**Hand-over after the hotel group visit**

They want a self-driving delivery robot that takes food and amenities from the front desk to guest rooms, by lift, with nobody walking along. Plan on 2,000 a year.

- Each trip serves two rooms. A guest enters a code on a touchscreen and can reach only their own order.
- Payload is 10 kg, and all of it may lie in either compartment. Together they hold at least 27 litres. One takes a standing half-litre bottle, 215 mm tall.
- Guests stand or sit in a wheelchair, so both compartment floors must be 350 to 800 mm above the ground.
- The compartments open by themselves within 4 s. Closing, they never press a hand with more than 50 N.
- At most 600 mm across, 1,100 mm high and 70 kg empty. It must turn round within a 600 mm circle in a lift.
- 1 m/s, eight hours on a charge, 24 V.
- Floors are carpet and polished stone, often freshly mopped, with ramps of 1 in 12 and sills of 10 mm. It must hold on a ramp without power.
- From full speed it stops within 600 mm, on mopped stone too. It must not drive off a stair.
- An emergency stop to IEC 60947-5-5, within easy reach of a standing adult.
- With a flat battery, staff must still be able to push it away and get the goods out.
- A spilt cup (0.2 litres) must not reach the works. The outside is wiped down daily.
- It charges at the hotel's existing dock, whose two sprung contacts stand 160 and 190 mm above the floor.

We have an assembly hall, an electronics bench and a small machine shop. Our usual suppliers cover castings, machining, springs, plastics (printed, formed or moulded), rubber, welding, sheet metal, extrusions, circuit boards and standard robot components.

## Design

**What the floor asks of the wheels**

I plan on 55 kg empty. Adding up the parts brings me nearer 60, so I calculate with 60 kg, or 70 laden. A ramp of 1 in 12 then pulls with 70 × 9.81 × 0.083 = 57 N, or 2.0 N m on each of two wheels of 70 mm radius.

Turning in a lift decides where the axle goes. With the drive wheels 150 mm behind the centre, a 264 mm base would sweep a radius of 414 mm. On the centre line it turns within its own 528 mm. That needs castors in front and behind, and a rigid frame then has a problem: when the front castors stand on a 10 mm sill, the frame at the axle rises 10 × 167/324 = 5 mm and the drive wheels hang in the air. So each wheel gets a trailing arm, milled from 6061 aluminium, with 12 mm of travel up and down.

One coil spring per arm gives 7.1 N/mm × 19 mm = 135 N. With about 30 N of wheel and arm, each tyre carries 165 N, whatever the load. The arm's pivot is 90 mm ahead of the axle and 46 mm above the floor, so thrust adds half its value to the tyre load and braking takes half away. A 3 mm spring steel leaf joins the arms and resists their difference, so that the body doesn't lean on soft springs.

For the drive I weigh geared motors inboard against hub motors. Inboard, motor, gearbox, brake and encoder would have to swing with the arm, within the 126 mm between it and the middle. Bought 5.5 inch hub motors hold brake and encoder in the wheel and need no gearbox. They give 5 N m, 9 at peak, against the ramp's 2.0. Each has a 3 N m spring-applied brake that holds the ramp without power.

A 10 mm sill is harder. The front castors carry about 178 N, and a 75 mm wheel needs 0.93 of that as thrust: 165 N, or 5.8 N m a wheel, within the peak. Forwards the tyres need a grip of 165/(330 + 83) = 0.40. In reverse it is 165/(330 − 83) = 0.67, and they may spin. The drive wheels' own climb over the edge asks √(70² − 60²)/60 = 0.60 either way.

**Stopping before the stair**

Braking force F = grip × (330 − F/2). I take 0.3 for mopped stone: F is 86 N, or 1.2 m/s², and from 1 m/s the robot needs 0.41 m plus 0.1 m for delay. Three narrow-beam range sensors therefore watch the floor about 580 to 660 mm ahead of the castors. Down a mopped ramp only 0.4 m/s² is left, so the robot descends at half speed and stops in about 0.35 m.

A lidar on top of the head would look over suitcases. I put it in a slit between 310 and 339 mm, where it scans about 240 degrees. Four 16 mm steel spacers carry the whole upper body across the slit. Seen from the lidar, the front pair stands 128 degrees off straight ahead, just outside the scan. A flat sensing edge round the foot reports contact at creeping speed.

**Two orders in a 400 mm body**

Side by side, two compartments would each be under 140 mm wide. Stacked, each is 281 mm wide and 293 deep, with mouths 229 and 157 mm high. The lower mouth leaves 222 mm over the tray's rim, enough for the bottle. The tray floors lie at about 407 and 724 mm. Each liner is one ABS moulding that slides in from behind on two runners. A drawn aluminium tray lies loose in it. It tilts by half a degree, so it holds 268 × 284 × 3.75 mm, about 0.28 litres. A gutter behind the sill takes drips.

**Doors that leave forwards**

A door flush with the body can't turn on a hinge inside it, because its near edge would swing into the side skin. A hinge outside would catch clothes and dirt. I use a four-bar linkage: cranks of 238 mm and guide links of 266 mm, in pairs below and above each compartment. With the door shut, its centre of rotation lies about 160 mm outside the door's edge, so the panel first moves forwards. The links are 6 mm S355 plate, because the door hangs on them.

The pivots are upright, so on level ground the motor lifts nothing. The seal's 3.5 N asks under 0.9 N m. Within the board's current limit, a gear motor of 369:1 with a 24/32 tooth pair gives 2 N m at the crank and 90 degrees in 2.5 s. The gear sits in a slip hub set to 2.7 N m. That is 11 N at the crank pin and just under 30 N at the hinge-side edge, where the door moves slowest. A solenoid bolt locks each door.

**Frame and shells**

The frame is a stack. A 5 mm steel base plate carries castors, arms and battery; a 3 mm sensor plate and a 3 mm deck follow. Then come four 20 mm aluminium T-slot uprights with a shelf and a head plate. A welded frame would need machining to bring the door pivots into line. Here deck, shelf, head plate and drive brackets all locate on the right front upright (left and right as seen from the front), and their pivot seats are reamed. At 2,000 a year the flat parts are laser cut and bent.

The visible shells repeat often enough for injection moulds: 3 mm ABS, with PC-ABS for doors and cap. The moulds ask for draft, open undersides and thin ribs. Both skirt halves come from one mould. Motors, castors, sensors, computers, locks and switches are bought.

**Power, cables and the dead robot**

The 24 V 50 Ah pack weighs 6.5 kg: 70 cells of 5 Ah, 21 mm thick and 70 high, stand in a case of 165 × 260 × 85 mm. It lies low between the wheels and slides out through the front hatch. The dock's contacts meet two nickel-plated brass strips in the rear hatch. One trunk climbs the left rear upright, behind the lidar's view. The door motors stand still, so only the two wheel leads cross a joint, each with a loop between ties.

The stop button sits at 926 mm on the back. Beside it a sunk button opens the wheel brakes while it is held. If the battery is flat, a reserve pack feeds the coils: 0.3 Ah / 0.8 A gives about 20 minutes. A cord behind the rear skin draws each door bolt.

**Order of assembly**

Posts, arms and skids go on the base plate, then battery fittings, electronics, wheels and springs, and the battery. Sensor plate, shoulder and body frame follow, then the linkages with shelf and head plate, the side skins, cap, doors and liners. Skirt, castors and hatches come last, so the running gear stays open until the end. For service, four hatches open with two screws each.

**Check against the brief**

- Two orders: met, each compartment has its own drive and lock. The code goes in on a 10.1 inch touchscreen, which lies almost level at about 980 mm. If a seated guest can't read it there, the cap must slope more; to be tested.
- Lift: not shown. Wi-Fi and 4G are aboard, but how the robot calls the hotel's lifts has to be worked out.
- Size: met, 528 mm across the sensing edge and 990 high. It turns within 528. The longer stance may bring both to 600, the limit, which leaves the turn no room to drift; to be tested at that size.
- Mass: met on estimate, 55 to 60 kg, which leaves 10 for the larger base; to be weighed.
- Payload: either tray is laid out for the full 10 kg; to be load-tested.
- Room: met, about 31 litres, and the bottle stands. The upper compartment takes only things under 150 mm.
- Floor heights: met, 407 and 724 mm.
- Doors: opening met, 2.5 s. The closing force is met at the door's edges, under 30 N by calculation, and missed near the links' pivots, where they press with over 50 N within about 2.7/50 = 0.054 m. Covers that leave the links their sweep have to be worked out; to be measured. An open door stands over 200 mm ahead of the base.
- Speed: the motors' 820 degrees a second on a 70 mm radius give just 1.0 m/s, with nothing in reserve; to be tested. If they fall short as the pack empties, they need a faster winding.
- Ramp: met by calculation, holding included: 2.0 N m a wheel against the motors' 5 and the brakes' 3, and 57 N against the 86 that the tyres hold on a mopped floor.
- Sills: forwards with a run-up by calculation, to be tested; missed in reverse, and from a standstill on a mopped floor or on dry polished stone, whose grip of about 0.4 is under the 0.60 of the drive wheels' climb. The robot turns in the lift and drives out forwards. The controller takes every sill at 0.5 m/s, once the way beyond it is clear. On a mopped floor the tyres push with 0.3 × (330 + F/2) = 116 N, so this asks less than 0.1 m of run-up. It gives 60 × 0.5²/2 = 7.5 J, and lifting the whole robot by 10 mm takes 5.9. The blows cost some of it, and the tyres add more between castors and axle; to be tested.
- Stopping: about 510 mm by calculation; to be tested on wet stone. If the larger base uses up its 10 kg, the same tyre load stops 80 kg only in 80/(2 × 86) + 0.1 = 0.57 m, so the wheel springs must press harder in step with the weight.
- Stairs: covered forwards by calculation, with about 70 mm to spare on mopped stone; to be tested. Nothing watches the floor behind, so the controller lets it reverse only into the dock. It drives up forwards, turns on the spot with its axle 600 mm from the dock, and backs the last 600 − 264 = 336 mm. The front sensors, which look 820 mm ahead of the axle, have just watched that floor.
- Eight hours: met by calculation; to be tested. The electronics at full draw take 79 W, and while it drives, the brake coils add 19. On carpet I take a rolling resistance of 0.03 of the laden weight: 21 N, or 21 W at 1 m/s, for which the motors draw 35 at an efficiency of 0.6. Driving without a pause thus takes 133 × 8/24 = 44 Ah; 30 Ah would last 5.4 hours. The pack's 50 Ah still do if the carpet asks 0.045. Aged to the usual 80 %, it holds 40 Ah, or 7.2 hours of such driving, so the age at which it is replaced has to be worked out. The dock's 6 A fill it in 50/6 = 8.3 hours if nothing else draws on them. The electronics at full draw would take 3.3 A and stretch that to 50/2.7 = 18.5 hours, so in the dock the controller puts screen, lights and navigation computer to sleep. If they then take no more than 1 A, the pack is full in 50/5 = 10 hours, overnight; to be tested.
- Emergency stop: met, if the latching 22 mm unit is bought to the standard. At 926 mm a standing adult reaches it without bending.
- Dead robot: pushing is met on level floors. Getting the goods out is missed as a job for staff, because it means taking eight screws out of the rear skin. The cords must end behind a locked flap, which has to be worked out. The flush door has no grip outside, so a 60 mm suction cup goes with each robot. Beyond the crank pin the slip hub gives way under 11 N, and at half an atmosphere the cup holds π × 30² × 0.05 = 141 N; to be tested. Pushed at the handles against a sill it tips forwards, and the drive wheels' climb asks 0.60 × 330 = 198 N, too much for a push from low down. A rubber wedge of 1 in 12, 10 mm high, 120 long and 450 wide, therefore goes with each robot. Laid before the sill, it leaves 330 × 0.083 = 27 N. Carpet adds 0.03 × 589 = 18 N, and the sum of 45 N is still too much at handle height, so pushing over sills is missed. Up a ramp of 1 in 12 the push is 0.083 × 589 + 18 = 67 N, and it isn't shown that the rear castors then stay down. A push grip at half height with its own brake release has to be worked out; to be tested.
- Spill: met in the compartments on level floors, 0.28 litres. On a ramp most of it runs over the tray's rim, and liner, door seal and gutter must hold it; to be tested. A cup spilt over the cap must be tested too, because only adhesive gaskets lie under the grilles and microphone holes.
- Wiping: the smooth shells suit a damp cloth. The lidar's slit and the speaker grilles are open, so no spray.
- Dock: met, strips at 160 and 190 mm, and a 24 V pack.
- Yearly volume: the processes suit it; not costed.

The weak spot is a push from behind. I estimate that about 40 N at handle height lifts the rear castors; skids under the rim are there to catch the robot. A longer stance needs a larger base, which takes more room in a shared lift: castors and skids must move out by up to (600 − 528)/2 = 36 mm, and the range sensors look as much farther ahead. Even then about 40 × (157 + 36)/157 = 49 N lifts the rear castors. The push that topples it over the skids has to be worked out, and this needs an early test.

**Open points**

The model that follows has none of these changes yet.

- Holding up its release: stance, wheel springs, link covers, push grip, cord flap and the call to the lifts.

design.py (build123d, millimetres) builds the pieces and their assembly, and ends with product, the parts list, where each made piece names the folder of its shop programs. Its other words: bodies: what moves as one, the first standing still; joins: how the copies of a body hold; joints: a tree, each at 0 in the pose drawn; stops: copies that meet at the end of a range; loops: pins that close a linkage; couples: gears, screws, belts and cables; rolls: how it runs on the floor; springs: their two ends; cables: drawn only; order: each copy with the way it comes from, and how far; show: about six seconds of the product at work; along: threaded on before the wire is fixed; bends: pressed aside as the other moves; carries: the load of its use; yearly: how many are made in a year; spec: the ratings, loads, sizes and flows of such a product; drives: what moves each axis; tools: tool points with their payload; harnesses: wires and cables with their ends, holds and runs, cut to length. Part 1 of 5:

FILE: design.py
"""Hotel room delivery robot: hub motors on sprung trailing arms, two compartments with powered four-bar doors, touchscreen cap."""
import math
from functools import cache

from build123d import *


# ---- Shells, all built about the robot's upright axis ----
WALL, SEAM, DRAFT, CORE_DRAFT = 3, 1, 1, 0.6
INSIDE_R, SHUT_OFF = WALL / 2, 3  # radius between two walls; lean of the edges beside which a mould's halves shut
GATE_POCKET = (10, 0.7)  # width and height of the room over a gate, for its vestige
SKIRT = [(260.8, 32), (258, 256), (252, 300)]  # radius, height: foot, crease, top
BUMPER = [(264, 32, 1), (264, 43, 6), (261.2, 52)]  # the lip round the skirt's foot is the sensing edge
SKIRT_TOP, SKIRT_FLANGE_R = SKIRT[-1][1], 212
HATCH_HALF, HATCH_TOP, FRONT_HATCH_Z, SIDE_HATCH_Z = 91, SKIRT_TOP - 0.4, 104, 62
HATCH_SCREW_X, HATCH_SCREW_Z, HATCH_TURNS = 81, 290, (0, 90, 180, 270)
HATCH_TAB_Y, HATCH_BOSS = 226, 10.5
HATCH_LEDGE_T, HATCH_RIB_X, HATCH_RIB_T, HATCH_RIB_GAP, TONGUE_HALF = 2.1, 41, 1.4, 0.3, 60
# each opening's bottom, turn, and the width of its ledges at their foot; the battery passes between the front ones
SKIRT_OPENINGS = [(FRONT_HATCH_Z, 0, 6.2), (SIDE_HATCH_Z, 90, 12), (SIDE_HATCH_Z, -90, 12)]
RIM_Z = 27
RIM_T, RIM_TOP, RIM_FLANGE_R, RIM_SLEEVE = 2, 40, 236, 8  # steel sleeves in the flange take the screws' preload
SHOULDER_R, SHOULDER_Z = 251, 310
HUMP = [(45, -104), (150, -60), (260, 68), (260, 260)]  # closes the slit in the lidar's blind sector, half outline
HUMP_R, HUMP_Z, HUMP_CORNER = 240, 336, 12
WINDOW, WINDOW_Y = (63, 40), -215
COLLAR_R, COLLAR_Z, COLLAR_STEP, COLLAR_TOP = 245, 339, 348, 356
# height, half width, half depth, corner radius, and the angles at which side and front meet the corner
BODY = [(340, 243, 243, 243, 22, 24), (420, 230, 232, 190, 19, 21), (500, 217, 219, 112, 14, 17),
        (580, 206, 208, 60, 10, 13), (660, 200, 201, 42, 7, 11), (740, 201, 200, 40, 5, 10),
        (820, 203, 200, 40, 4, 9), (900, 204, 200, 40, 3, 8), (980, 204, 200, 40, 3, 8)]
SKIN_Z = COLLAR_TOP + 0.5
DOOR_HALF, PANEL_HALF = 170, 152
REAR_HALF = 176
BAND_Z, BAND_HALF, BAND_END = 678, 11, 148
CHANNEL, LEDGE, DIFFUSER_T, DIFFUSER_GAP, BOND = 8, 1.2, 2.5, 0.2, 0.04
BAND_SWELL = [(62, 0), (22, 13)]  # the band widens round the badge: x, extra half height
BADGE, BADGE_RING, BADGE_Y = (82, 34), (76, 46), -201.5
SILL_LINE = [(DOOR_HALF, 387, 6), (90, 377, 40)]
BROW_LINE = [(DOOR_HALF, 897, 6), (70, 919, 6), (58, 899, 8), (0, 909, 40)]
CAP_EDGE = [(-150, 925), (150, 955)]  # y, z of the cap's lower edge
CAP_Z, CAP_SLOPE, CAP_ROUND, FASCIA_Z = 979, 3, 2.5, 895
FACET_X, FACET_SKEW, FACET_SLOPE = 128, 5, 8
SCREEN, SCREEN_Y = (217, 136), 20
INSERT, INSERT_Y = (174, 44), 163
GRILLE_X, GRILLE_Y, GRILLE_PITCH, GRILLE_COUNT = 166, 5, (4.8, 8.5), (10, 12)
MICROPHONES = [(-51, -105), (-17, -105), (17, -105), (51, -105), (0, -68)]
BROW = [(-190, 969), (-203, 968, 4), (-223, 946, 4), (-223, 940, 3), (-204, 921, 3), (-190, 920.8)]  # y, z
BROW_HALF, BROW_BLEND, BROW_SLOT = 80, 14, (104, 10)
POD = [(0, 54), (42, 0, 8), (38, -60, 4), (0, -64)]  # out from the skin, up from the knee
POD_HALF, POD_AT, POD_TILT = 55, (204.6, 10, 882), 10
POD_WINDOW = [(13, -57, 3), (33.5, -55, 3), (37, -5, 5), (14, -5, 5)]
LENS, PANE = (84, 22), 1.5

# ---- Running gear ----
TYRE_D, TYRE_W, TRACK, AXLE_D, AXLE_FLATS = 140, 46, 380, 15, 13
HUB_BEARING, HUB_BEARING_Z, STACK, MAGNET_R = (15, 32, 9), 12, (96, 20), 52  # bearings 6002-2RS
HUB_BRAKE, HUB_BRAKE_Z = (60, 19, 12), -3  # spring-applied, 3 N m; a ramp of 1 in 12 asks 2
# Each wheel hangs on a trailing arm. Its tyre carries 165 N, gains half of its thrust at a sill, and gives half of its braking force back to the castors.
# Laden, the tyres brake at 1.6 m/s2 on smooth stone and at 1.2 on a mopped floor: 500 mm from 1 m/s, with 0.1 s of delay.
AXLE_Z, ARM_PIVOT, ARM_SWING = TYRE_D / 2, (-90, 46), 7.5  # y, z; 12 up and down at the wheel
ARM_X, ARM_W, ARM_TOP, ARM_BOSS, ARM_PLAY = 144, 36, 86, 15, 0.1
ARM_BUSH, ARM_STOP_Y, BUFFER = (16, 18, 24, 11), -47, (20, 8)  # bore, seat, flange, length
RUBBER_RING = (18, 9.6, 6)  # rebound stop and door pad
SADDLE_HALF, CLAMP_GAP, CLAMP_THREAD, SPRING_POCKET = 24, 0.3, 14, (29, 2)
CLAMP_HOLES, CLAMP_PLATE = [(x, y) for x in (-9, 9) for y in (-16, 16)], (ARM_W, 2 * SADDLE_HALF + 2)
SPRING_WIRE, SPRING_D, SPRING_COILS, SPRING_FREE, SPRING_FITTED = 2.8, 28, 5.5, 71, 52  # 7.1 N/mm, 135 N each
# The anti-roll leaf lets both wheels rise together and resists their difference with 35 N/mm, so that a push from the side is borne on the tyres' track.
LEAF_T, LEAF_BLOCK = 3, 10  # the block brings it level with the arms' pivot
LEAF, LEAF_EDGE_R = (2 * ARM_X + ARM_W, CLAMP_PLATE[1]), 1  # spring strip with rounded edges
LEAF_HOLES, LEAF_HOLE_D, CLAMP_SINK = [(9, 0), (-9, 0)], 9, 14
MAST_X, MAST_W, MAST_TIES = 110, 18, (112, 130)  # the axle cap's tongue carries the motor lead up through the base plate
CASTER_FRONT, CASTER_REAR, CASTER_ROOM = (73, -177), (123, 147), 64  # they swivel 5 clear of the rim
CASTER_HEIGHT, CASTER_D, CASTER_TRAIL, CASTER_PLATE, CASTER_HOLES = 100, 75, 20, 60, 24
SKID_W, SKID_Y, SKID_TOE, SKID_Z, SKID_THREAD = 41, 220, 256, 19, 15  # clears a ramp of 10 degrees, and catches the robot if it tips
BUMPER_LEAD, BUMPER_LEAD_Z, BUMPER_HOLE = -60, 45.5, 8  # degrees round, height and size of the hole behind the edge

# ---- Frame ----
BASE_R, BASE_Z, BASE_T = 252, CASTER_HEIGHT, 5
SENSOR_R, SENSOR_Z, DECK_R, DECK_Z, SHELF_Z, HEAD_Z = 240, 268, 232, 343, 660, 905  # undersides
PLATE_T, SHEET_T, PLATE_CORNER = 3, 2, 4
BASE_TOP, SENSOR_TOP, DECK_TOP, HEAD_TOP = BASE_Z + BASE_T, SENSOR_Z + PLATE_T, DECK_Z + PLATE_T, HEAD_Z + SHEET_T
UPRIGHT, SLOT_LIP, UPRIGHT_X, UPRIGHT_FRONT, UPRIGHT_REAR = 20, 1.8, 164, -66, 135
SKIN_SCREW_Z, SHELF_SCREW_Z, UPRIGHT_THREAD = (490, 622, 878), 678, 13
SLOT_WASHER = 1.6  # DIN 7349, thick enough to bridge the slot
SILL_TAB, RAIL_TAB, RAIL_GATE = (70, -205, 362), (70, -169, BAND_Z), (0, -168, BAND_Z)
TRUNK, TRUNK_D = (-166, 98), 32
GUTTER_R, GUTTER_BACK, GUTTER_Z, GUTTER_T, GUTTER_RIM, GUTTER_FENCE = 234, -140, 369, 2, 376, 384  # under the lower doorway


def pairs(*points):
    """Each point on the right and on the left."""
    return [(side * x, *rest) for x, *rest in points for side in (1, -1)]


def corners(x, y, at=(0, 0)):
    return [(at[0] + i, at[1] + j) for i, j in pairs((x, -y), (x, y))]


def polar(r, angle):
    """A place r from the axis, at an angle from straight ahead."""
    return r * math.sin(math.radians(angle)), -r * math.cos(math.radians(angle))


CASTERS, POSTS = pairs(CASTER_FRONT, CASTER_REAR), corners(ARM_X, 78)
HANGER_SCREWS, HANGER_DOWELS, SKID_SCREWS = pairs((76, -94), (76, -46)), pairs((92, -70)), pairs((10, -SKID_Y))
SPACERS, UPRIGHTS = pairs((130, -42), (130, 120)), pairs((UPRIGHT_X, UPRIGHT_FRONT), (UPRIGHT_X, UPRIGHT_REAR))
SKIRT_SCREWS, SHOULDER_SCREWS = pairs(polar(229, 30), polar(229, 60)), pairs((105, -140), (50, 185))
COLLAR_SCREWS, CAP_SCREWS = pairs((110, -170), (110, 170)), pairs((134, -28), (134, 125))
RIM_SCREWS, RIM_FEET = pairs(polar(245, 8), polar(245, 55)), pairs(polar(245, 87))
RIM_POSTS, RIM_POST, GUTTER_SCREWS = RIM_SCREWS + RIM_FEET, BASE_Z - RIM_Z - WALL, pairs((45, -152))
# Dowels stand in the T-slots. The right front upright is the doors' datum: deck, shelf, head plate and drive brackets all locate on it.
DOWEL_OUT = 8.5
UPRIGHT_DOWELS = [*[(x + s * DOWEL_OUT, y) for x, y in UPRIGHTS for s in (1, -1)], (UPRIGHT_X, UPRIGHT_FRONT - DOWEL_OUT)]
HEAD_PINS = [UPRIGHT_DOWELS[1], UPRIGHT_DOWELS[-1]]

TAP_DRILL, CLINCH_HOLE = {3: 2.5, 4: 3.3, 5: 4.2, 6: 5, 8: 6.8}, {3: 4.2, 4: 5.4}
SPRING_Z, CAP_PLATE_Z = ARM_TOP - SPRING_POCKET[1], AXLE_Z - AXLE_FLATS / 2 - BASE_T
LEAF_Z, LEAF_SCREWS = CAP_PLATE_Z - LEAF_BLOCK - LEAF_T, pairs(*[(ARM_X + x, y) for x, y in LEAF_HOLES])
BRIDGE_Z, BUSH_FLANGE = SPRING_Z + SPRING_FITTED, 1
# Each arm runs between a shoulder of the shaft and its end washer; the hanger stays clear of both arms.
ARM_SHOULDER, ARM_SHAFT_END = (ARM_X + s * (ARM_W / 2 + BUSH_FLANGE + ARM_PLAY) for s in (-1, 1))
HANGER_X, HANGER_BORE, ARM_SHAFT_BODY, KEEPER, KEEPER_GROOVE = 121, 20, 19.96, (18, 6.4, 1.6), (17, 1.85)
KEEPER_AT = (HANGER_X - BASE_T, ARM_PIVOT[0] + (KEEPER[0] + KEEPER_GROOVE[0]) / 2 + 0.3, ARM_PIVOT[1])  # a washer whose rim stands in the shaft's groove
UPPER_POST_FLATS, UPPER_POST, UPPER_POST_STUD, UPPER_POST_THREAD = 14, SENSOR_Z - BRIDGE_Z - BASE_T, 16, 15
# diameter, length, thread and its depth
BASE_POST, SLIT_SPACER, ARM_SHAFT = (16, BRIDGE_Z - BASE_TOP, 6, 14), (16, DECK_Z - SENSOR_TOP, 8, 16), (15.96, 2 * ARM_SHAFT_END, 8, 18)

# ---- Doors ----
LOWER, UPPER = (389, 650), (706, 895)  # outer faces of each door's links
CRANK_AT, CRANK_PIN, GUIDE_AT, GUIDE_PIN = (164, -130), (-73, -114), (140, -104), (-121, -53)
DOOR_SWING, LINK_T, LINK_W, END_PLAY = 90, 6, 16, 0.4  # the play takes up the rolled plate's tolerance
PIN_D, PIN_SEAT, GROOVE_D, GROOVE_W, PIN_END = 5.97, 6.04, 5, 0.75, 1.5  # groove to DIN 6799
JOURNAL = BUSH_FLANGE + LINK_T + END_PLAY
SHAFT_D, SPIGOT_D, SHAFT_FLAT, GEAR_FLAT = 11.97, 10.04, 3.5, 5  # flats measured from the axis
SHAFT_BUSH, CRANK_PRESS = (12, 14, 20, 9), 0.04
MODULE, GEAR_TEETH, PINION_TEETH, BACKLASH, HUB, FACE = 1, 32, 24, 0.08, 9, 7
MOTOR_AT = (CRANK_AT[0], CRANK_AT[1] + MODULE * (GEAR_TEETH + PINION_TEETH) / 2)
MOTOR_SCREWS = [(MOTOR_AT[0] + x, MOTOR_AT[1]) for x in (-11, 11)]
SLIP_D, SLIP_SLEEVE, SLIP_FLAT, LINING, DISC_SPRING = 28, 16, 7.2, 1, 1.5
GEAR, PINION = (GEAR_TEETH, SLIP_SLEEVE), (PINION_TEETH, 6, 14, 3)  # teeth, bore, hub, set screw
POST_FLATS, STUD, PIN_HEAD, SHAFT_THREAD = 12, 12, (8, 0.6), (4, 10)
PILOT, PILOT_SEAT, RELIEF, PIVOT_WASHER = (7.98, 1.2), 8, (3.8, 1.5), (15, 5.3, 2)  # each pivot's pilot stands in a reamed seat
PIVOT_EAR_R = 10  # the shelf's ear round that seat
LONG_PIVOT, SHORT_PIVOT = LOWER[0] - BUSH_FLANGE - DECK_TOP, SHELF_Z - BUSH_FLANGE - LOWER[1]
BRACKET_LOW, BRACKET_HIGH, BRACKET_TIE, BRACKET_X = LINK_T + 1.3, 32, 80, (148, 182)  # drive bracket, in from the links' outer faces
FLAG_R, FLAG_ANGLE, SHUT_SENSE = 16, 45, (215, 6.5)  # the shut switch sees the guide link's edge: along it and across it
SWITCH_NOSE, SHUT_GAP = 0.5, 0.2  # the gap over the unloaded link; the hung door's weight opens it to 1
OPEN_SWITCH = tuple(Vector(CRANK_AT) + Vector(polar(FLAG_R, FLAG_ANGLE + DOOR_SWING + 9)))[:2]
CARRIER_Y, CARRIER_HALF, DOOR_SCREW_X, DOOR_SCREW_IN = -171, 146, 105, 45
LINER_FRONT, LINER_BACK, LINER_HALF, LINER_CORNER, LINER_DRAFT, LINER_GAP = -163, 133, 140.5, 8, 0.5, 3
LINER_IN = LINK_T + BUSH_FLANGE + PLATE_T + LINER_GAP + WALL  # leaves mouths 229 and 157 high
LINER_PIN, FORK_T, RUNNER_X, RUNNER_Y = (10, 4.3, 7), 2.5, 95, (-33, 27)  # each liner slides in on two runners, onto two pins of the front uprights
BACK_Y, BACK_SCREW_IN, REAR_SCREW_X = UPRIGHT_REAR + UPRIGHT / 2, 40, 110
SEAL_FOOT, SEAL_IN, SEAL_LIP, SEAL_T = (3.5, 1), 3, 1.2, 6.5  # a lip of 40 Shore A on the door, which the liner bends by 1.5 with 3.5 N
GASKET_T = 1.5  # foam, squeezed to 1
CRANK_KNEE = (-40, 8)  # keeps the crank off the skin while the door pad gives
STOP_ARM, STOP_POST, REBOUND_POST, STOP_FLANGE = 55, (10, 8.8), (10, 15), (13, 1)  # stops of the open doors and the hanging wheels
BOLT_TIP, BOLT_Y, BOLT_Z, BOLT_D, BOLT_STROKE = -135, -110, LINK_T + BUSH_FLANGE + PLATE_T / 2, 8, 10
LOCK, LOCK_HOLES, LOCK_SCREW_IN = (32, 27, 18), [(0, -9), (0, 9)], (BRACKET_LOW + 20, BRACKET_LOW + 40)
LOCK_SOCKET, BOLT_PLAY, RELEASE_AT = (-6, 0, LOCK[2] / 2), 1, (-148.5, 22)  # x, z of the release cord's knob behind the rear skin
CARGO_TRAY, TRAY_CORNER, TRAY_BEND = (272, 288, 7), 24, 6

# ---- Electrics ----
BATTERY, MAT_T, MAT_X, STRAP_Y, FOOT_X, BATTERY_PLAY = (165, 260, 85), 6, 50, 88, 100, 2  # it slides out through the front hatch
BATTERY_SOCKET, BATTERY_DATA = (-55, BATTERY[1] / 2, 66), (40, BATTERY[1] / 2, 66)
PAD_FREE, PAD_FITTED, PAD, PAD_Z, BATTERY_STOP_H = 10, 7, (120, 30), 24, 42  # foam on the end stops
TRAY_Z, TRAY_HALF, TRAY_ENDS, TRAY_LEG_Y = 212, 92, (-108, 150), 58  # it leaves the way under the lidar free
TRAY_EAR, TRAY_EAR_W = (124, 83), 17  # each motor lead is tied to an ear of the tray
COMPUTER, COMPUTER_Y, DRIVER, DRIVER_Y, UNIT_HOLES = (130, 100, 42), -58, (150, 97, 32), 98, (82, 40)
POWER_BOARD, POWER_BOARD_Y, DOOR_BOARD, DOOR_BOARD_Y, LAMP_BOARD = (160, 84), 184, (200, 66), -130, (84, 14)
BOARD_T, BOARD_EDGE, STANDOFF, LAMP_SCREW = 1.6, 5, 8, 37
LIDAR_Y, LIDAR_HOLES = -145, 18
# The drop sensors look out through the slit at the floor 820 from the axis, 580 to 660 ahead of the castors.
# Each narrow beam passes the middle of its slot in the collar, and gets an echo from dark carpet at a slant.
DROP, DROP_HOLES, DROP_R, DROP_LEAN, DROP_ALONG, DROP_ANGLES = (30, 14, 10), 10, 182, 60, 15, (0, 45, -45)
TOF_Y, TOF_LEAN, TOF_LEAD = -200, 55, (55, -185)
STRIP, STRIP_Z, STRIP_SCREW, CONTACT_Y, TERMINAL_POST, RING_T = (80, 10, 3), (190, 160), 30, 254, 5, 0.8
ROCKER_AT, REAR_EYE = (-67, 241, 215), (22, 216)  # the switch lies sunk beside the contacts
STOP_Y, STOP_Z, RELEASE_BUTTON_X = 193, 926, -42  # both buttons sit in a flange of the head plate; the mushroom stands 11 proud of the skin
HEAD_BACK, BUTTON_FLANGE, REAR_TAB = 165, (-58, 34), (135, 172, 922)
RESERVE, RESERVE_AT, RESERVE_LUGS = (58, 54, 20), (-135, 147), [(0, -34), (0, 34)]
POD_SCREWS, POD_LAMP = pairs((38, 8)), (191.5, 5, 905)
SIDE_LEAD_Y, FRONT_LEAD_X = -20, -120  # where the light strips' sockets pass their channels
PANEL_PC, CRADLE_HALF, CRADLE_SCREW_X = (245, 160, 20), 84, 45
CAMERA_PLATE_Y, CAMERA_BEND_Z, CAMERA_SCREWS = -191, 931, pairs((56, 946))
FAN, FAN_AT = (50, 50, 15), (90, 135)
FAN_SCREWS = corners(20, 20, FAN_AT)[1:3]
VESA = corners(37.5, 37.5)  # VESA 75
CABIN_LAMP_Y, CABIN_LENS = 142, (62, 16)
BOARD_MIDDLE = [(0, DOOR_BOARD_Y + s * (DOOR_BOARD[1] / 2 - BOARD_EDGE)) for s in (1, -1)]
LAMP_LEAD_X, TRUNK_TIE_Z, MOUNT = 50, (440, 570, 700, 830), (19, 19, 4.5)
HEAD_TIES = {"Right": (100, -35), "Left": (-100, -35), "trunk 1": (-112, 40), "trunk 2": (-50, -35), "stop 1": (-25, -35), "stop 2": (-25, 40),
             "lamps 1": (LAMP_LEAD_X, -35), "lamps 2": (LAMP_LEAD_X, 50), "lamps 3": (LAMP_LEAD_X, 140)}

CAP_PLANE = Plane(Pos(0, 0, CAP_Z) * Rot(CAP_SLOPE, 0, 0))
SCREEN_AT = CAP_PLANE.location * Pos(0, SCREEN_Y, -WALL - 1)
CRADLE_AT = SCREEN_AT * Pos(0, 0, -PANEL_PC[2] - SHEET_T)
SLOT_AT = Pos(0, -213.5, 930.5) * Rot(135, 0, 0)
LENS_AT = Plane((POD[1][0] / 2, 0, POD[0][1] / 2), (0, 1, 0), (POD[0][1], 0, POD[1][0])).location
UP, DOWN, LEFT, RIGHT, FRONT, BACK = (0, 0, 1), (0, 0, -1), (-1, 0, 0), (1, 0, 0), (0, -1, 0), (0, 1, 0)
CUT, KEEP = Mode.SUBTRACT, Mode.INTERSECT


# ---- Features ----
def tan(angle):
    return math.tan(math.radians(angle))


def facing(at, way):
    """The place at a point whose z axis looks along way."""
    return Plane(at, (0, 1, 0) if way[0] else (1, 0, 0), way).location


def rect(u0, u1, v0, v1, r=0):
    return [(u0, v0, r), (u1, v0, r), (u1, v1, r), (u0, v1, r)]


def centred(size, at=(0, 0), r=0):
    return rect(at[0] - size[0] / 2, at[0] + size[0] / 2, at[1] - size[1] / 2, at[1] + size[1] / 2, r)


def mirrored(half):
    """A whole outline from its right half."""
    return [*half, *[(-x, *rest) for x, *rest in reversed(half) if x]]


def grown(outline, by):
    """An outline of corners (u, v, radius), moved outward all round."""
    points = [Vector(*p[:2]) for p in outline]
    hand = math.copysign(1, sum(a.cross(b).Z for a, b in zip(points, points[1:] + points[:1])))
    result = []
    for k, p in enumerate(points):
        a, b = (p - points[k - 1]).normalized(), (points[(k + 1) % len(points)] - p).normalized()
        q = p + (a + b).cross(Vector(0, 0, hand)) * by / (1 + a.dot(b))
        r = sum(outline[k][2:])
        result.append((q.X, q.Y, r and max(r + by * hand * math.copysign(1, a.cross(b).Z), 0.5)))
    return result


def figure(outline):
    """The face inside an outline of corners (u, v, radius)."""
    with BuildSketch() as sketch:
        with BuildLine():
            Polyline(*[p[:2] for p in outline], close=True)
        make_face()
        for u, v, r in (p for p in outline if sum(p[2:])):
            fillet(sketch.vertices().sort_by_distance((u, v, 0))[0], r)
    return sketch.face()


def prism(axis, outline, start, end, draft=0):
    """An outline drawn along an axis, narrowing by the draft. Its coordinates are (y, z), (x, z) or (x, y)."""
    first, last = ({"x": Plane.YZ.offset(s), "y": Plane.XZ.offset(-s), "z": Plane.XY.offset(s)}[axis] for s in (start, end))
    if not draft:
        return Solid.extrude(first * figure(outline), last.origin - first.origin)
    far = figure(grown(outline, -abs(end - start) * tan(draft)))
    return Solid.make_loft([(first * figure(outline)).outer_wire(), (last * far).outer_wire()], ruled=True)


def block(x0, x1, y0, y1, z0, z1):
    return Solid.make_box(x1 - x0, y1 - y0, z1 - z0, Plane((x0, y0, z0)))


def turned(profile):
    """A profile of (radius, z, corner radius), revolved about z."""
    return Solid.revolve(Plane.XZ * figure(profile), 360, Axis.Z)


def peg(at, way, d, length, draft=0):
    """A round pin from a point, narrowing by the draft."""
    plane = Plane(at, z_dir=way)
    return Solid.make_cone(d / 2, d / 2 - length * tan(draft), length, plane) if draft else Solid.make_cylinder(d / 2, length, plane)


def holes(places, d, depth=10, z=0):
    """Cuts holes of one size upward from z in the part that is being built."""
    add([peg((x, y, z), UP, d, depth) for x, y in places], mode=CUT)


def well(seat, way, depth):
    """A moulded screw well whose floor stands on seat: its body, and its pocket with the screw's hole."""
    floor = Vector(seat) + Vector(way) * WALL
    return peg(seat, way, 13, depth, -DRAFT), peg(floor, way, 9, depth, -DRAFT).fuse(peg(seat, way, 4.5, WALL))


def flange(root, out, width, straight, t, angle=90):
    """A flange on sheet that lies on z = 0, bent up (down, if negative) at root with an inside radius of t."""
    pivot = Axis((0, 2 * t if angle > 0 else -t, 0), UP)
    edge = Face(Wire.make_polygon([(0, 0, -width / 2), (0, t, -width / 2), (0, t, width / 2), (0, 0, width / 2)]))
    bend = Solid.revolve(edge, abs(angle), pivot if angle > 0 else pivot.reverse())
    leg = Solid.extrude(edge, (straight, 0, 0)).rotate(pivot, angle)
    return Plane(root, out, Vector(out).cross(Vector(UP))) * bend.fuse(leg)


def on_flange(y, t, angle, along):
    """A place on the underside of a flange that leaves toward +y."""
    pivot = 2 * t if angle > 0 else -t
    return Pos(0, y, pivot) * Rot(angle, 0, 0) * Pos(0, along, -pivot)


def front_tab(x, y, z, hole, turn=0, width=16):
    """Bends a tab up from the plate that is being built: its outer face lies at y, its hole z above the underside."""
    root, t = y + 2 * PLATE_T, PLATE_T
    add(prism("z", rect(x - width / 2 - t, x + width / 2 + t, y - 60, root + t), 0, t).rotate(Axis.Z, turn), mode=CUT)
    tab = flange((x, root, 0), FRONT, width, z - 2 * t + 6.5, t).fuse(block(x - width / 2, x + width / 2, root, root + t, 0, t))
    add(tab.cut(peg((x, y, z), BACK, hole, t)).rotate(Axis.Z, turn))


# ---- Master surfaces ----
def plan(z, half_w, half_d, r, side, front, inset=0):
    """A level section of the body: four crowned sides, tangent to four corners."""
    (ss, cs), (sf, cf) = ((math.sin(math.radians(a)), math.cos(math.radians(a))) for a in (side, front))
    det = ss * sf - (1 - cs) * (1 - cf)
    cx = sf * ((half_w - r) * ss - (half_d - r) * (1 - cs)) / det
    cy = ss * ((half_d - r) * sf - (half_w - r) * (1 - cf)) / det
    corner = [(cx + (r - inset) * math.cos(a), cy + (r - inset) * math.sin(a)) for a in map(math.radians, (side, 45, 90 - front))]
    rear = mirrored([(half_w - inset, 0), *corner, (0, half_d - inset)])
    ring = rear + [(x, -y) for x, y in rear[-2:0:-1]]
    return Wire([Edge.make_three_point_arc(*[(*ring[(k + i) % 16], z) for i in range(3)]) for k in range(1, 16, 2)])


def refined(rows):
    """The rows with one more on a fair curve between each two, so that the loft can't bulge."""
    padded = [[2 * a - b for a, b in zip(*rows[:2])], *rows, [2 * b - a for a, b in zip(*rows[-2:])]]
    between = [[(9 * (b + c) - a - d) / 16 for a, b, c, d in zip(*padded[k:k + 4])] for k in range(len(rows) - 1)]
    return sorted([*rows, *between], key=lambda row: row[0])


@cache
def body(inset=0):
    return Solid.make_loft([plan(*row, inset) for row in refined(BODY)])


def layer(region, outer=0, inner=WALL):
    """What lies between two depths under the body's surface, within a region."""
    return (body(outer) & region) - body(inner)


def band_line(way, margin=0, half=DOOR_HALF):
    """The light band's upper (1) or lower (-1) edge, from the right to the badge."""
    z = BAND_Z + way * (BAND_HALF + margin)
    return [(half, z), *[(x, z + way * extra, 40) for x, extra in BAND_SWELL]]


def band_outline(margin=0, half=DOOR_HALF):
    return mirrored([*band_line(-1, margin, half)[::-1], *band_line(1, margin, half)])


def under_cap(lift=0):
    """All that lies below the cap's lower edge, seen from the side."""
    (y0, z0), (y1, z1) = CAP_EDGE
    return prism("x", [(-300, SKIN_Z), (300, SKIN_Z), (300, z1 + lift), (y1, z1 + lift, 200), (y0, z0 + lift, 200), (-300, z0 + lift)], -300, 300)


def fascia(gap=0):
    """The room of the cap's front, which drops between the side skins. Its ends lean"""
    x = PANEL_HALF - SEAM / 2 + gap
    return prism("y", mirrored([(x, FASCIA_Z), (x + 60 * tan(SHUT_OFF), FASCIA_Z + 60)]), -300, -150)


def doorway():
    return prism("y", grown(mirrored([*SILL_LINE[::-1], *BROW_LINE[:2]]), 0.75 * SEAM), -300, 0)


def rear_way(gap=SEAM / 2):
    return block(-REAR_HALF - gap, REAR_HALF + gap, 0, 300, 0, 1100)


def side_band(margin=0):
    """The band's channel in the right skin, which opens outward by the draft."""
    return prism("x", rect(-260, BAND_END + margin, BAND_Z - BAND_HALF - margin, BAND_Z + BAND_HALF + margin, 5 + margin), 210, 160, CORE_DRAFT)


def drum(inset=0):
    """The skirt's outer surface, or one that lies inset under it."""
    return turned([(0, SKIRT[0][1]), *[(r - inset, z) for r, z in SKIRT], (0, SKIRT_TOP)])


def hatch_way(bottom, gap=0):
    return prism("y", grown(mirrored([(HATCH_HALF - (SKIRT_TOP - bottom) * tan(CORE_DRAFT), bottom, 6), (HATCH_HALF, SKIRT_TOP + 5)]), -gap), -300, -150)


def hatch_ways():
    return [hatch_way(bottom).rotate(Axis.Z, turn) for bottom, turn, _ in SKIRT_OPENINGS]


def under_crease(inset):
    return drum(inset) & block(-300, 300, -300, 300, 0, SKIRT[1][1])


def hatch_mouth(bottom, ledge, end=SKIRT_TOP + 10):
    """The sector between an opening's two ledges, which widens from the opening's bottom to the level end."""
    x, r = HATCH_HALF - (SKIRT_TOP - bottom) * tan(CORE_DRAFT) - ledge, skirt_radius(bottom) - WALL - HATCH_LEDGE_T
    return prism("z", mirrored([(0, 0), polar(300, math.degrees(math.asin(x / r)))]), bottom, end, -SHUT_OFF)


def hatch_ledges():
    """Tapering ribs along both edges of each opening, on which the hatch lies"""
    wall = (drum(WALL / 2) & block(-300, 300, -300, 300, 0, SKIRT_TOP - 1)) - drum(WALL + HATCH_LEDGE_T)
    return [((hatch_way(bottom, -WALL) & wall) - hatch_mouth(bottom, ledge) - hatch_mouth(bottom, ledge, 0)
             - (hatch_way(bottom) - under_crease(WALL + 0.1))).rotate(Axis.Z, turn) for bottom, turn, ledge in SKIRT_OPENINGS]


def skirt_radius(z):
    (r0, z0), (r1, z1) = SKIRT[:2]
    return r0 + (r1 - r0) * (z - z0) / (z1 - z0)


def bumper_lead():
    """Where the lead leaves the back of the sensing edge, looking inward."""
    return Rot(0, 0, BUMPER_LEAD) * facing((0, -skirt_radius(BUMPER_LEAD_Z), BUMPER_LEAD_Z), BACK)


def skirt_room():
    """The skirt's inside, blended from the wall into the flange."""
    foot, crease, top = (Vector(r - WALL, z) for r, z in SKIRT)
    up = (top - crease).normalized()
    corner = top - up * WALL / up.Y
    start, end = corner - up * INSIDE_R, corner - Vector(INSIDE_R, 0)
    outline = Wire([Edge.make_bezier(start, corner, end), *Wire.make_polygon([end, (0, corner.Y), (0, foot.Y), foot, crease, start], close=False).edges()])
    return Solid.revolve(Plane.XZ * Face(outline), 360, Axis.Z)


def behind_skirt():
    """All that lies behind the leaning inner edges of the skirt's two ends."""
    foot = SKIRT[0][1]
    return prism("x", [(-0.4, foot), (-0.4 - (SKIRT_TOP - foot) * tan(SHUT_OFF), SKIRT_TOP), (300, SKIRT_TOP), (300, foot)], -300, 300)


def plate_wells(places, top):
    return [well((x, y, SENSOR_TOP), UP, top - SENSOR_TOP) for x, y in places]


def hatch_seats(inward=0):
    return pairs((HATCH_SCREW_X, inward - HATCH_TAB_Y, HATCH_SCREW_Z))


def hatch_wells():
    """The shallow seats of the two screw heads that show, each on a boss that reaches the frame's tab."""
    wells = [well(p, FRONT, 16) for p in hatch_seats(WALL - HATCH_BOSS)]
    return [(outer + peg(p, FRONT, 9, HATCH_BOSS, -DRAFT), pocket + peg(p, FRONT, 4.5, HATCH_BOSS)) for p, (outer, pocket) in zip(hatch_seats(), wells)]


def facet(side):
    """The plane of the cap's sloping side."""
    return Plane(CAP_PLANE.location * Pos(side * FACET_X, 0, 0) * Rot(0, 0, side * FACET_SKEW) * Rot(0, side * FACET_SLOPE, 0) * Rot(0, 0, -side * FACET_SKEW))


@cache
def cap_body(inset=0):
    low, high = 885, 1000
    solid = Solid.make_loft([plan(z, *BODY[-1][1:], inset + (z - CAP_EDGE[0][1]) * tan(DRAFT)) for z in (low, high)], ruled=True)
    for plane in (CAP_PLANE, facet(1), facet(-1)):
        solid = solid.split(plane.offset(-inset), Keep.BOTTOM)
    return solid


# ---- Base shells ----
def make_skirt(drilled=True):
    with BuildPart() as skirt:
        add(drum())
        add(skirt_room(), mode=CUT)
        holes([(0, 0)], 2 * SKIRT_FLANGE_R, WALL, SKIRT_TOP - WALL)
        add(hatch_ways(), mode=CUT)
        add(hatch_ledges())
        add(prism("x", [(-0.2, SKIRT[0][1]), (-0.6, SIDE_HATCH_Z), (-0.6, 320), (300, 320), (300, SKIRT[0][1])], -300, 300), mode=CUT)
        add(behind_skirt() & peg((0, 0, SKIRT[0][1]), UP, 2 * (SKIRT[0][0] - WALL) + 1, SIDE_HATCH_Z, -DRAFT), mode=CUT)  # inside the seam
        add([peg((x, y, SENSOR_TOP), UP, 9, SKIRT_TOP - SENSOR_TOP - 1, -DRAFT) for x, y in SKIRT_SCREWS])
        add([peg((x, y, SENSOR_TOP), UP, 5, SKIRT_TOP - SENSOR_TOP - WALL, CORE_DRAFT) for x, y in SKIRT_SCREWS], mode=CUT)
        holes(SKIRT_SCREWS, 5, 8, SENSOR_TOP)
        if drilled:
            add(bumper_lead() * peg((0, 0, -1), UP, BUMPER_HOLE, 2 * WALL), mode=CUT)
    return skirt.part


def hatch(bottom):
    with BuildPart() as cover:
        add(drum())
        add(drum(WALL), mode=CUT)
        add(hatch_way(bottom, 0.6), mode=KEEP)
        split(bisect_by=Plane.XY.offset(HATCH_TOP), keep=Keep.BOTTOM)
        add([hatch_tongue(bottom), *hatch_ribs(bottom)])
        add([outer & drum(WALL / 2) for outer, _ in hatch_wells()])
        add([pocket for _, pocket in hatch_wells()], mode=CUT)
    return cover.part


def hatch_ribs(bottom):
    """Two ribs that carry a push on the hatch to the rims of the base plate and the sensor plate"""
    low, high = (-math.sqrt(r ** 2 - (HATCH_RIB_X - HATCH_RIB_T / 2) ** 2) - HATCH_RIB_GAP for r in (BASE_R, SENSOR_R))
    foot, top = BASE_Z + 2, SENSOR_TOP + 2
    side = prism("x", [(-270, BASE_Z), (low, BASE_Z), (low, BASE_TOP + 2), (high - 4, BASE_TOP + 45), (high, SENSOR_Z - 4), (high, top + 2), (-270, top + 2)], -100, 100)
    room = (side & drum(WALL / 2)) - (block(-100, 100, -300, 0, 0, bottom + 1) - drum(WALL + 1))
    return [prism("y", rect(x - HATCH_RIB_T / 2, x + HATCH_RIB_T / 2, foot, top), high + 1, -265, -CORE_DRAFT) & room for x, in pairs((HATCH_RIB_X,))]


def tongue_radius(bottom):
    return skirt_radius(bottom) - WALL - 0.3


def hatch_tongue(bottom):
    """Tucks in behind the skirt"""
    r = tongue_radius(bottom)
    foot = bottom - 6
    ring = turned([(r - 1.8, foot), (r, foot), (r, bottom + 0.6), (r + 1.5, bottom + 0.6), (r + 1.5, bottom + 3), (r - 1.8, bottom + 3)])
    return ring & block(-TONGUE_HALF, TONGUE_HALF, -300, 0, 0, 300)


def make_front_hatch():
    return hatch(FRONT_HATCH_Z)


def make_side_hatch():
    return hatch(SIDE_HATCH_Z)


def contact_recesses(wall=0):
    x, y, z = ROCKER_AT
    return [prism("y", grown(rect(-44, 44, STRIP_Z[1] - 12, REAR_EYE[1] + 16, 6), wall), wall - CONTACT_Y, -270, -10),
            prism("y", grown(centred((25, 20), (-x, z), 3), wall), wall - y, -270, -5)]


def contact_openings():
    x, y, z = ROCKER_AT
    rounds = [*pairs(*[(STRIP_SCREW, v, 3.4) for v in STRIP_Z], (*REAR_EYE, 18.3)), *[(0, v, 7.5) for v in STRIP_Z]]
    return [*[peg((u, -CONTACT_Y, v), BACK, d, WALL) for u, v, d in rounds], prism("y", centred((19.2, 12.9), (-x, z)), -y, WALL - y)]


def make_charging_hatch():
    with BuildPart() as cover:
        add(hatch(FRONT_HATCH_Z))
        add([outer & drum(WALL / 2) for outer in contact_recesses(WALL)])
        with BuildSketch(Plane.XZ.offset(CONTACT_Y - WALL)), Locations(*pairs(*[(STRIP_SCREW, z) for z in STRIP_Z])):
            Circle(4.8)
            RegularPolygon(2.85, 6, major_radius=False, mode=CUT)  # holds an ISO 4032 M3 nut
        extrude(amount=-2)
        add([*contact_recesses(), *contact_openings()], mode=CUT)
    return cover.part


def rim_radius(z):
    return skirt_radius(z) - WALL - BOND


def make_lower_rim():
    """Cemented into the skirt's foot. Its flange is screwed to six posts under the base plate, and backs the sensing edge."""
    (outer, foot), floor, (width, depth) = SKIRT[0], RIM_Z + WALL, GATE_POCKET
    with BuildPart() as rim:
        add(turned([(RIM_FLANGE_R, RIM_Z), (outer, RIM_Z), (outer - 0.1, foot), (rim_radius(foot), foot), (rim_radius(RIM_TOP), RIM_TOP),
                    (rim_radius(RIM_TOP) - RIM_T + 0.2, RIM_TOP), (rim_radius(RIM_TOP) - RIM_T, floor), (RIM_FLANGE_R + 0.1, floor)]))
        add([peg((x, -abs(y), floor), DOWN, 2 * CASTER_ROOM - 0.5, WALL, DRAFT) for x, y in CASTERS], mode=CUT)
        add(prism("z", centred((SKID_W + 4, 48), (0, -SKID_Y), 2), floor, RIM_Z, DRAFT), mode=CUT)
        add(prism("x", [(-0.3, RIM_Z), (-0.6, RIM_TOP), (300, RIM_TOP), (300, RIM_Z)], -300, 300), mode=CUT)
        holes(RIM_POSTS, RIM_SLEEVE, WALL, RIM_Z)
        add(block(-width / 2, width / 2, -300, 0, foot - depth, foot) - peg((0, 0, RIM_Z), UP, 2 * rim_radius(foot), 10), mode=CUT)  # under the skirt's gate
    return rim.part


def shoulder_body(inset=0):
    r, z = SHOULDER_R - inset, SHOULDER_Z - inset
    disc = turned([(0, SKIRT_TOP), (r, SKIRT_TOP), (r - 1, z - 4), (r - 3, z - 2), (r - 13, z, 10), (0, z)])
    hump = prism("z", grown(mirrored([(*p, HUMP_CORNER) for p in HUMP]), -inset), SKIRT_TOP + 1, HUMP_Z - inset, 3)
    hump = (hump & peg((0, 0, SKIRT_TOP), UP, 2 * (HUMP_R + 4 - inset), 50, 6)).solid()
    hump = hump.fillet(HUMP_CORNER - inset, [e for e in hump.edges() if e.bounding_box().size.Z > 20 and e.center().Y > 0])
    hump = hump.fillet(INSIDE_R + WALL - inset, hump.faces().sort_by(Axis.Z)[-1].edges())
    solid = (disc + hump).solid()
    return solid.fillet(INSIDE_R + inset, new_edges(disc, hump, combined=solid))


def pane_seat(size, r):
    """The rebate and opening for a flush pane, below z = 0."""
    return prism("z", grown(centred(size, r=r), 0.2), -PANE, 3) + prism("z", grown(centred(size, r=r), -2.5), -WALL - 0.5, 0)


def shoulder_wells():
    return plate_wells(SHOULDER_SCREWS[:2], SHOULDER_Z) + plate_wells(SHOULDER_SCREWS[2:], HUMP_Z)


def make_shoulder():
    with BuildPart() as cover:
        add(shoulder_body())
        add(shoulder_body(WALL), mode=CUT)
        add([outer for outer, _ in shoulder_wells()])
        add([pocket for _, pocket in shoulder_wells()], mode=CUT)
        add(Pos(0, WINDOW_Y, SHOULDER_Z) * pane_seat(WINDOW, 3), mode=CUT)
        holes([(0, LIDAR_Y)], 62, WALL, SHOULDER_Z - WALL)
        holes(SPACERS, 18, WALL, HUMP_Z - WALL)
        holes([TRUNK], TRUNK_D, WALL, HUMP_Z - WALL)
    return cover.part


def pane(size, r):
    with BuildPart() as sheet:
        with BuildSketch():
            RectangleRounded(*size, r)
        extrude(amount=-PANE)
    return sheet.part


def make_sensor_window():
    return pane(WINDOW, 3)


def collar_room():
    return turned([(0, COLLAR_Z + WALL), (COLLAR_R - 4.5, COLLAR_Z + WALL, 2), (COLLAR_R - 3.5, COLLAR_TOP), (0, COLLAR_TOP)])


def make_collar():
    with BuildPart() as collar:
        add(turned([(0, COLLAR_Z), (COLLAR_R - 1.5, COLLAR_Z, 4), (COLLAR_R - 1.2, COLLAR_STEP - 1), (COLLAR_R - 0.2, COLLAR_STEP),
                    (COLLAR_R, COLLAR_TOP - 1.5), (COLLAR_R - 1.5, COLLAR_TOP), (0, COLLAR_TOP)]))
        add(collar_room(), mode=CUT)
        add([peg((x, y, COLLAR_Z + 1), UP, 12, DECK_Z - COLLAR_Z - 1) for x, y in COLLAR_SCREWS])
        holes(COLLAR_SCREWS, 4.5, z=COLLAR_Z)
        holes([*SPACERS, GUIDE_AT], 18, z=COLLAR_Z)
        holes(UPRIGHTS + GUTTER_SCREWS, 13, z=COLLAR_Z)
        holes([TRUNK], TRUNK_D + 8, z=COLLAR_Z)
        add([prism("z", rect(-11, 11, -238, -216, 2), COLLAR_Z, COLLAR_Z + WALL).rotate(Axis.Z, a) for a in DROP_ANGLES], mode=CUT)
    return collar.part


# ---- Body shells ----
def pod_place(side=1):
    return Pos(side * POD_AT[0], *POD_AT[1:]) * Rot(POD_TILT, 0, 0) * Rot(0, 0, 90 - 90 * side)


def screw_bosses(seats, way, depth=WALL, d=8, pilot=3.4):
    """Adds cored bosses for thread-forming screws, from their seats out to the wall that lies depth under the surface."""
    add([peg(p, way, d, 70, -CORE_DRAFT) & body(depth - WALL / 2) for p in seats])
    for p in seats:
        reach = min((hit - Vector(p)).length for hit, _ in body(depth).find_intersection_points(Axis(p, way)))
        add(peg(p, way, pilot, min(reach - 0.5, 10 * pilot), CORE_DRAFT), mode=CUT)


def gate_pocket(axis, top, start, end):
    """Room for a diffuser's gate in the upper edge of its rebate"""
    width, room = GATE_POCKET
    return prism(axis, rect(-width / 2, width / 2, BAND_Z, top - DIFFUSER_GAP + room), start, end, CORE_DRAFT)


def skin_channel():
    """The diffuser's rebate and the strip's channel under it."""
    rebate = side_band() + gate_pocket("x", BAND_Z + BAND_HALF, 208, 190)
    return [rebate - body(DIFFUSER_T + BOND), side_band(-LEDGE) - body(CHANNEL)]


@cache
def make_right_skin():
    pod_screws = [(pod_place() * Pos(0, y, z)).position for y, z in POD_SCREWS]
    seats = [(UPRIGHT_X + UPRIGHT / 2, y, z) for y in (UPRIGHT_FRONT, UPRIGHT_REAR) for z in SKIN_SCREW_Z]
    lamp_x, lamp_y, lamp_z = POD_LAMP
    with BuildPart() as skin:
        add(layer((under_cap(-SEAM) & block(PANEL_HALF + SEAM / 2, 300, -300, 300, 0, 1000)) - rear_way() - fascia(SEAM)))
        add(layer(side_band(WALL) & block(DOOR_HALF, 300, -300, 300, 0, 1000), WALL / 2, CHANNEL + WALL))
        add(skin_channel(), mode=CUT)
        add(doorway(), mode=CUT)
        for rib in ((16, 1.4), (1.4, 14)):  # they brace the bosses and bridge the uprights' slots
            add([prism("x", centred(rib, (y, z)), x, 230, -CORE_DRAFT) & body(WALL / 2) for x, y, z in seats])
        screw_bosses(seats, RIGHT)
        screw_bosses([(lamp_x, lamp_y + s * LAMP_SCREW, lamp_z) for s in (1, -1)], RIGHT, d=6, pilot=2.3)
        for z0, z1 in (LOWER, UPPER):  # jambs that hide the door drives
            add(prism("x", rect(-158.5, -157, z0 + 14, z1 - 14), PANEL_HALF + 1, 200, -CORE_DRAFT) & body(WALL / 2))
        add([peg(p, LEFT, 10, 4) for p in pod_screws])
        add([peg(p, LEFT, 4.5, 4) for p in pod_screws], mode=CUT)
        add(prism("x", centred((60, 10), (lamp_y, lamp_z), 3), lamp_x, 210), mode=CUT)
        add(peg((180, SIDE_LEAD_Y, BAND_Z), RIGHT, 12, 16), mode=CUT)
    return skin.part


def other_hand(part):
    with BuildPart() as twin:
        add(part)
        mirror(about=Plane.YZ, mode=Mode.REPLACE)
    return twin.part


def make_left_skin():
    return other_hand(make_right_skin())


def make_right_diffuser():
    with BuildPart() as lens:
        add(layer(side_band(-DIFFUSER_GAP), 0, DIFFUSER_T))
        add(doorway(), mode=CUT)
    return lens.part


def make_left_diffuser():
    return other_hand(make_right_diffuser())


def rear_screws():
    return pairs(*[(REAR_SCREW_X, BACK_Y + PLATE_T, z) for z in (LOWER[0] + 65, LOWER[1] - 65, UPPER[1] - 65)], REAR_TAB)


def stop_recess(wall=0):
    """The funnel round the mushroom, which ends just short of the head plate's flange."""
    return peg((0, STOP_Y + 0.5, STOP_Z), BACK, 40 + 1.4 * wall, 25, -20)


def make_rear_skin():
    wells = [well(p, BACK, 70) for p in rear_screws()]
    with BuildPart() as skin:
        add(layer(under_cap(-SEAM) & rear_way(-SEAM / 2)))
        add([solid & body(WALL / 2) for solid in (stop_recess(WALL), *[outer for outer, _ in wells])])
        add([stop_recess(), *[pocket for _, pocket in wells]], mode=CUT)
        add(peg((RELEASE_BUTTON_X, STOP_Y, STOP_Z), BACK, 20, 10), mode=CUT)
        add([prism("y", centred((50, 3), at, 1.2), 180, 210) for at in pairs(*[(85, STOP_Z + 8 * k) for k in range(-2, 3)])], mode=CUT)  # vents
    return skin.part


def make_sill():
    with BuildPart() as sill:
        add(layer(block(SEAM / 2 - PANEL_HALF, PANEL_HALF - SEAM / 2, -300, 0, SKIN_Z, 400) - doorway()))
        screw_bosses(pairs(SILL_TAB), FRONT)
    return sill.part


def gutter_wells():
    return [well((x, y, DECK_TOP), UP, GUTTER_Z + GUTTER_T - DECK_TOP) for x, y in GUTTER_SCREWS]


def gutter_body(inset=0):
    half, z, draft = PANEL_HALF - 2 - inset, GUTTER_Z + inset, -DRAFT if inset else DRAFT
    return prism("z", rect(-half, half, -300, GUTTER_BACK - inset), z, GUTTER_FENCE, draft) & peg((0, 0, z), UP, 2 * (GUTTER_R - inset), 20, draft)


def make_gutter():  # catches what drops between the sill and the compartments
    fence = prism("z", rect(6 - PANEL_HALF, PANEL_HALF - 6, GUTTER_BACK - 5, GUTTER_BACK + 5), GUTTER_RIM, GUTTER_FENCE, DRAFT)
    with BuildPart() as gutter:
        add(gutter_body())
        add(gutter_body(GUTTER_T), mode=CUT)
        fillet(gutter.edges(Select.LAST).filter_by_position(Axis.Z, GUTTER_Z + 1, GUTTER_FENCE - 1), GUTTER_T / 2)
        add(block(-300, 300, -300, 0, GUTTER_RIM, GUTTER_FENCE) - fence, mode=CUT)
        add([outer for outer, _ in gutter_wells()])
        add([pocket for _, pocket in gutter_wells()], mode=CUT)
    return gutter.part


def door_screws(bay):
    return pairs(*[(DOOR_SCREW_X, CARRIER_Y, z) for z in (bay[0] + DOOR_SCREW_IN, bay[1] - DOOR_SCREW_IN)])

def door(half, bay):
    with BuildPart() as panel:
        add(layer(prism("y", grown(mirrored(half), -0.75 * SEAM), -300, 0)))
        screw_bosses(door_screws(bay), FRONT)
    return panel.part


def make_lower_door():
    return door([*SILL_LINE[::-1], *band_line(-1, 2.5)], LOWER)


def make_upper_door():
    return door([*band_line(1, 2.5)[::-1], *BROW_LINE], UPPER)


def rail_channel():
    rebate, channel = (prism("y", band_outline(margin, DOOR_HALF + 5), -205, -160, CORE_DRAFT) for margin in (0, -LEDGE))
    rebate += gate_pocket("y", BAND_Z + BAND_HALF + BAND_SWELL[-1][1], -204, -190)
    return [rebate - body(DIFFUSER_T + BOND), channel - body(CHANNEL)]


def make_band_rail():
    with BuildPart() as rail:
        add(layer(prism("y", band_outline(2), -205, -160, CORE_DRAFT), 0, CHANNEL + WALL))
        add(rail_channel(), mode=CUT)
        screw_bosses(pairs(RAIL_TAB), FRONT, CHANNEL + WALL)
        add(peg(RAIL_GATE, FRONT, 4, 40, -DRAFT) & body(CHANNEL + WALL / 2))  # stub of the sprue
        add(prism("y", centred((22, 13), (FRONT_LEAD_X, BAND_Z), 2), -172, -190, CORE_DRAFT), mode=CUT)
    return rail.part


def oval(y, depth):
    with BuildPart() as disc:
        with BuildSketch(Plane.XZ.offset(-y)), Locations((0, BAND_Z)):
            Ellipse(BADGE_RING[0] / 2, BADGE_RING[1] / 2)
        extrude(amount=depth)
    return disc.part


def make_front_diffuser():
    with BuildPart() as lens:
        add(layer(prism("y", band_outline(-DIFFUSER_GAP), -205, -160, CORE_DRAFT), 0, DIFFUSER_T))
        add(oval(BADGE_Y, -DIFFUSER_T))  # flat seat of the badge
    return lens.part


def make_badge_ring():
    with BuildPart() as ring:
        with BuildSketch():
            Ellipse(BADGE_RING[0] / 2, BADGE_RING[1] / 2)
        extrude(amount=2)
        chamfer(ring.edges().group_by(Axis.Z)[-1], 0.8)
    return ring.part


def make_badge():
    x, y = BADGE[0] / 2, BADGE[1] / 2
    with BuildPart() as badge:
        with BuildSketch() as face:
            with BuildLine():
                for s in (1, -1):
                    ThreePointArc((s * x, s * 7), (0, s * y), (-s * x, s * 7))
                    Line((s * x, -7), (s * x, 7))
            make_face()
            fillet(face.vertices(), 3)
        extrude(amount=2.5)
        chamfer(badge.edges().group_by(Axis.Z)[-1], 1)
    return badge.part


def pod_body(inset=0):
    ends = prism("z", [(-10, -POD_HALF + inset), (50, 3 - POD_HALF + inset), (50, POD_HALF - 3 - inset), (-10, POD_HALF - inset)], -100, 100)
    if not inset:
        solid = prism("y", POD, -70, 70) & ends
        return solid.fillet(2.5, [e for e in solid.edges() if abs(e.center().Y) > 40 and e.center().X > 1])
    top, knee, foot, _ = grown(POD, -inset)
    lean = (knee[0] - foot[0]) / (knee[1] - foot[1])
    roof = (0, top[1] + top[0] * POD[0][1] / POD[1][0])
    room = prism("y", [roof, knee, (foot[0] - 30 * lean, foot[1] - 30), (0, foot[1] - 30)], -70, 70) & ends  # open below, for the fingers
    return room.fillet(INSIDE_R, [e for e in room.edges() if abs(e.center().Y) > 40 and e.center().X > 1 and e.center().Z > foot[1]])


def pod_window(end):
    return prism("y", POD_WINDOW, end * (POD_HALF - 8), end * (POD_HALF + 45), -DRAFT)


def pod_lens_seat():
    rebate = Solid.extrude(LENS_AT * Pos(0, 0.6, -PANE) * figure(centred((LENS[0] + 0.4, LENS[1] + 2.8), r=4)), (6, 0, 0))
    return rebate + Solid.extrude(LENS_AT * Pos(0, 0, -PANE) * figure(grown(centred(LENS, r=4), -2.5)), (-2.2, 0, 0))


def make_pod():
    with BuildPart() as pod:
        add(pod_body())
        add(pod_body(WALL), mode=CUT)
        add([peg((0, y, z), RIGHT, 8, 40, -CORE_DRAFT) & pod_body(WALL / 2) for y, z in POD_SCREWS])
        add([peg((0, y, z), RIGHT, 3.4, 31, CORE_DRAFT) for y, z in POD_SCREWS], mode=CUT)
        add([pod_window(1), pod_window(-1), pod_lens_seat()], mode=CUT)
    return pod.part


def make_lamp_lens():
    return pane(LENS, 4)


# ---- Cap ----
def below_cap(lift=0):
    """What lies under the cap's edge, which drops to the upper door across the front."""
    door_top = prism("y", grown(mirrored([(DOOR_HALF, 800), *BROW_LINE]), 0.75 * SEAM + lift), -300, -150)
    return under_cap(lift) - (fascia() - door_top)
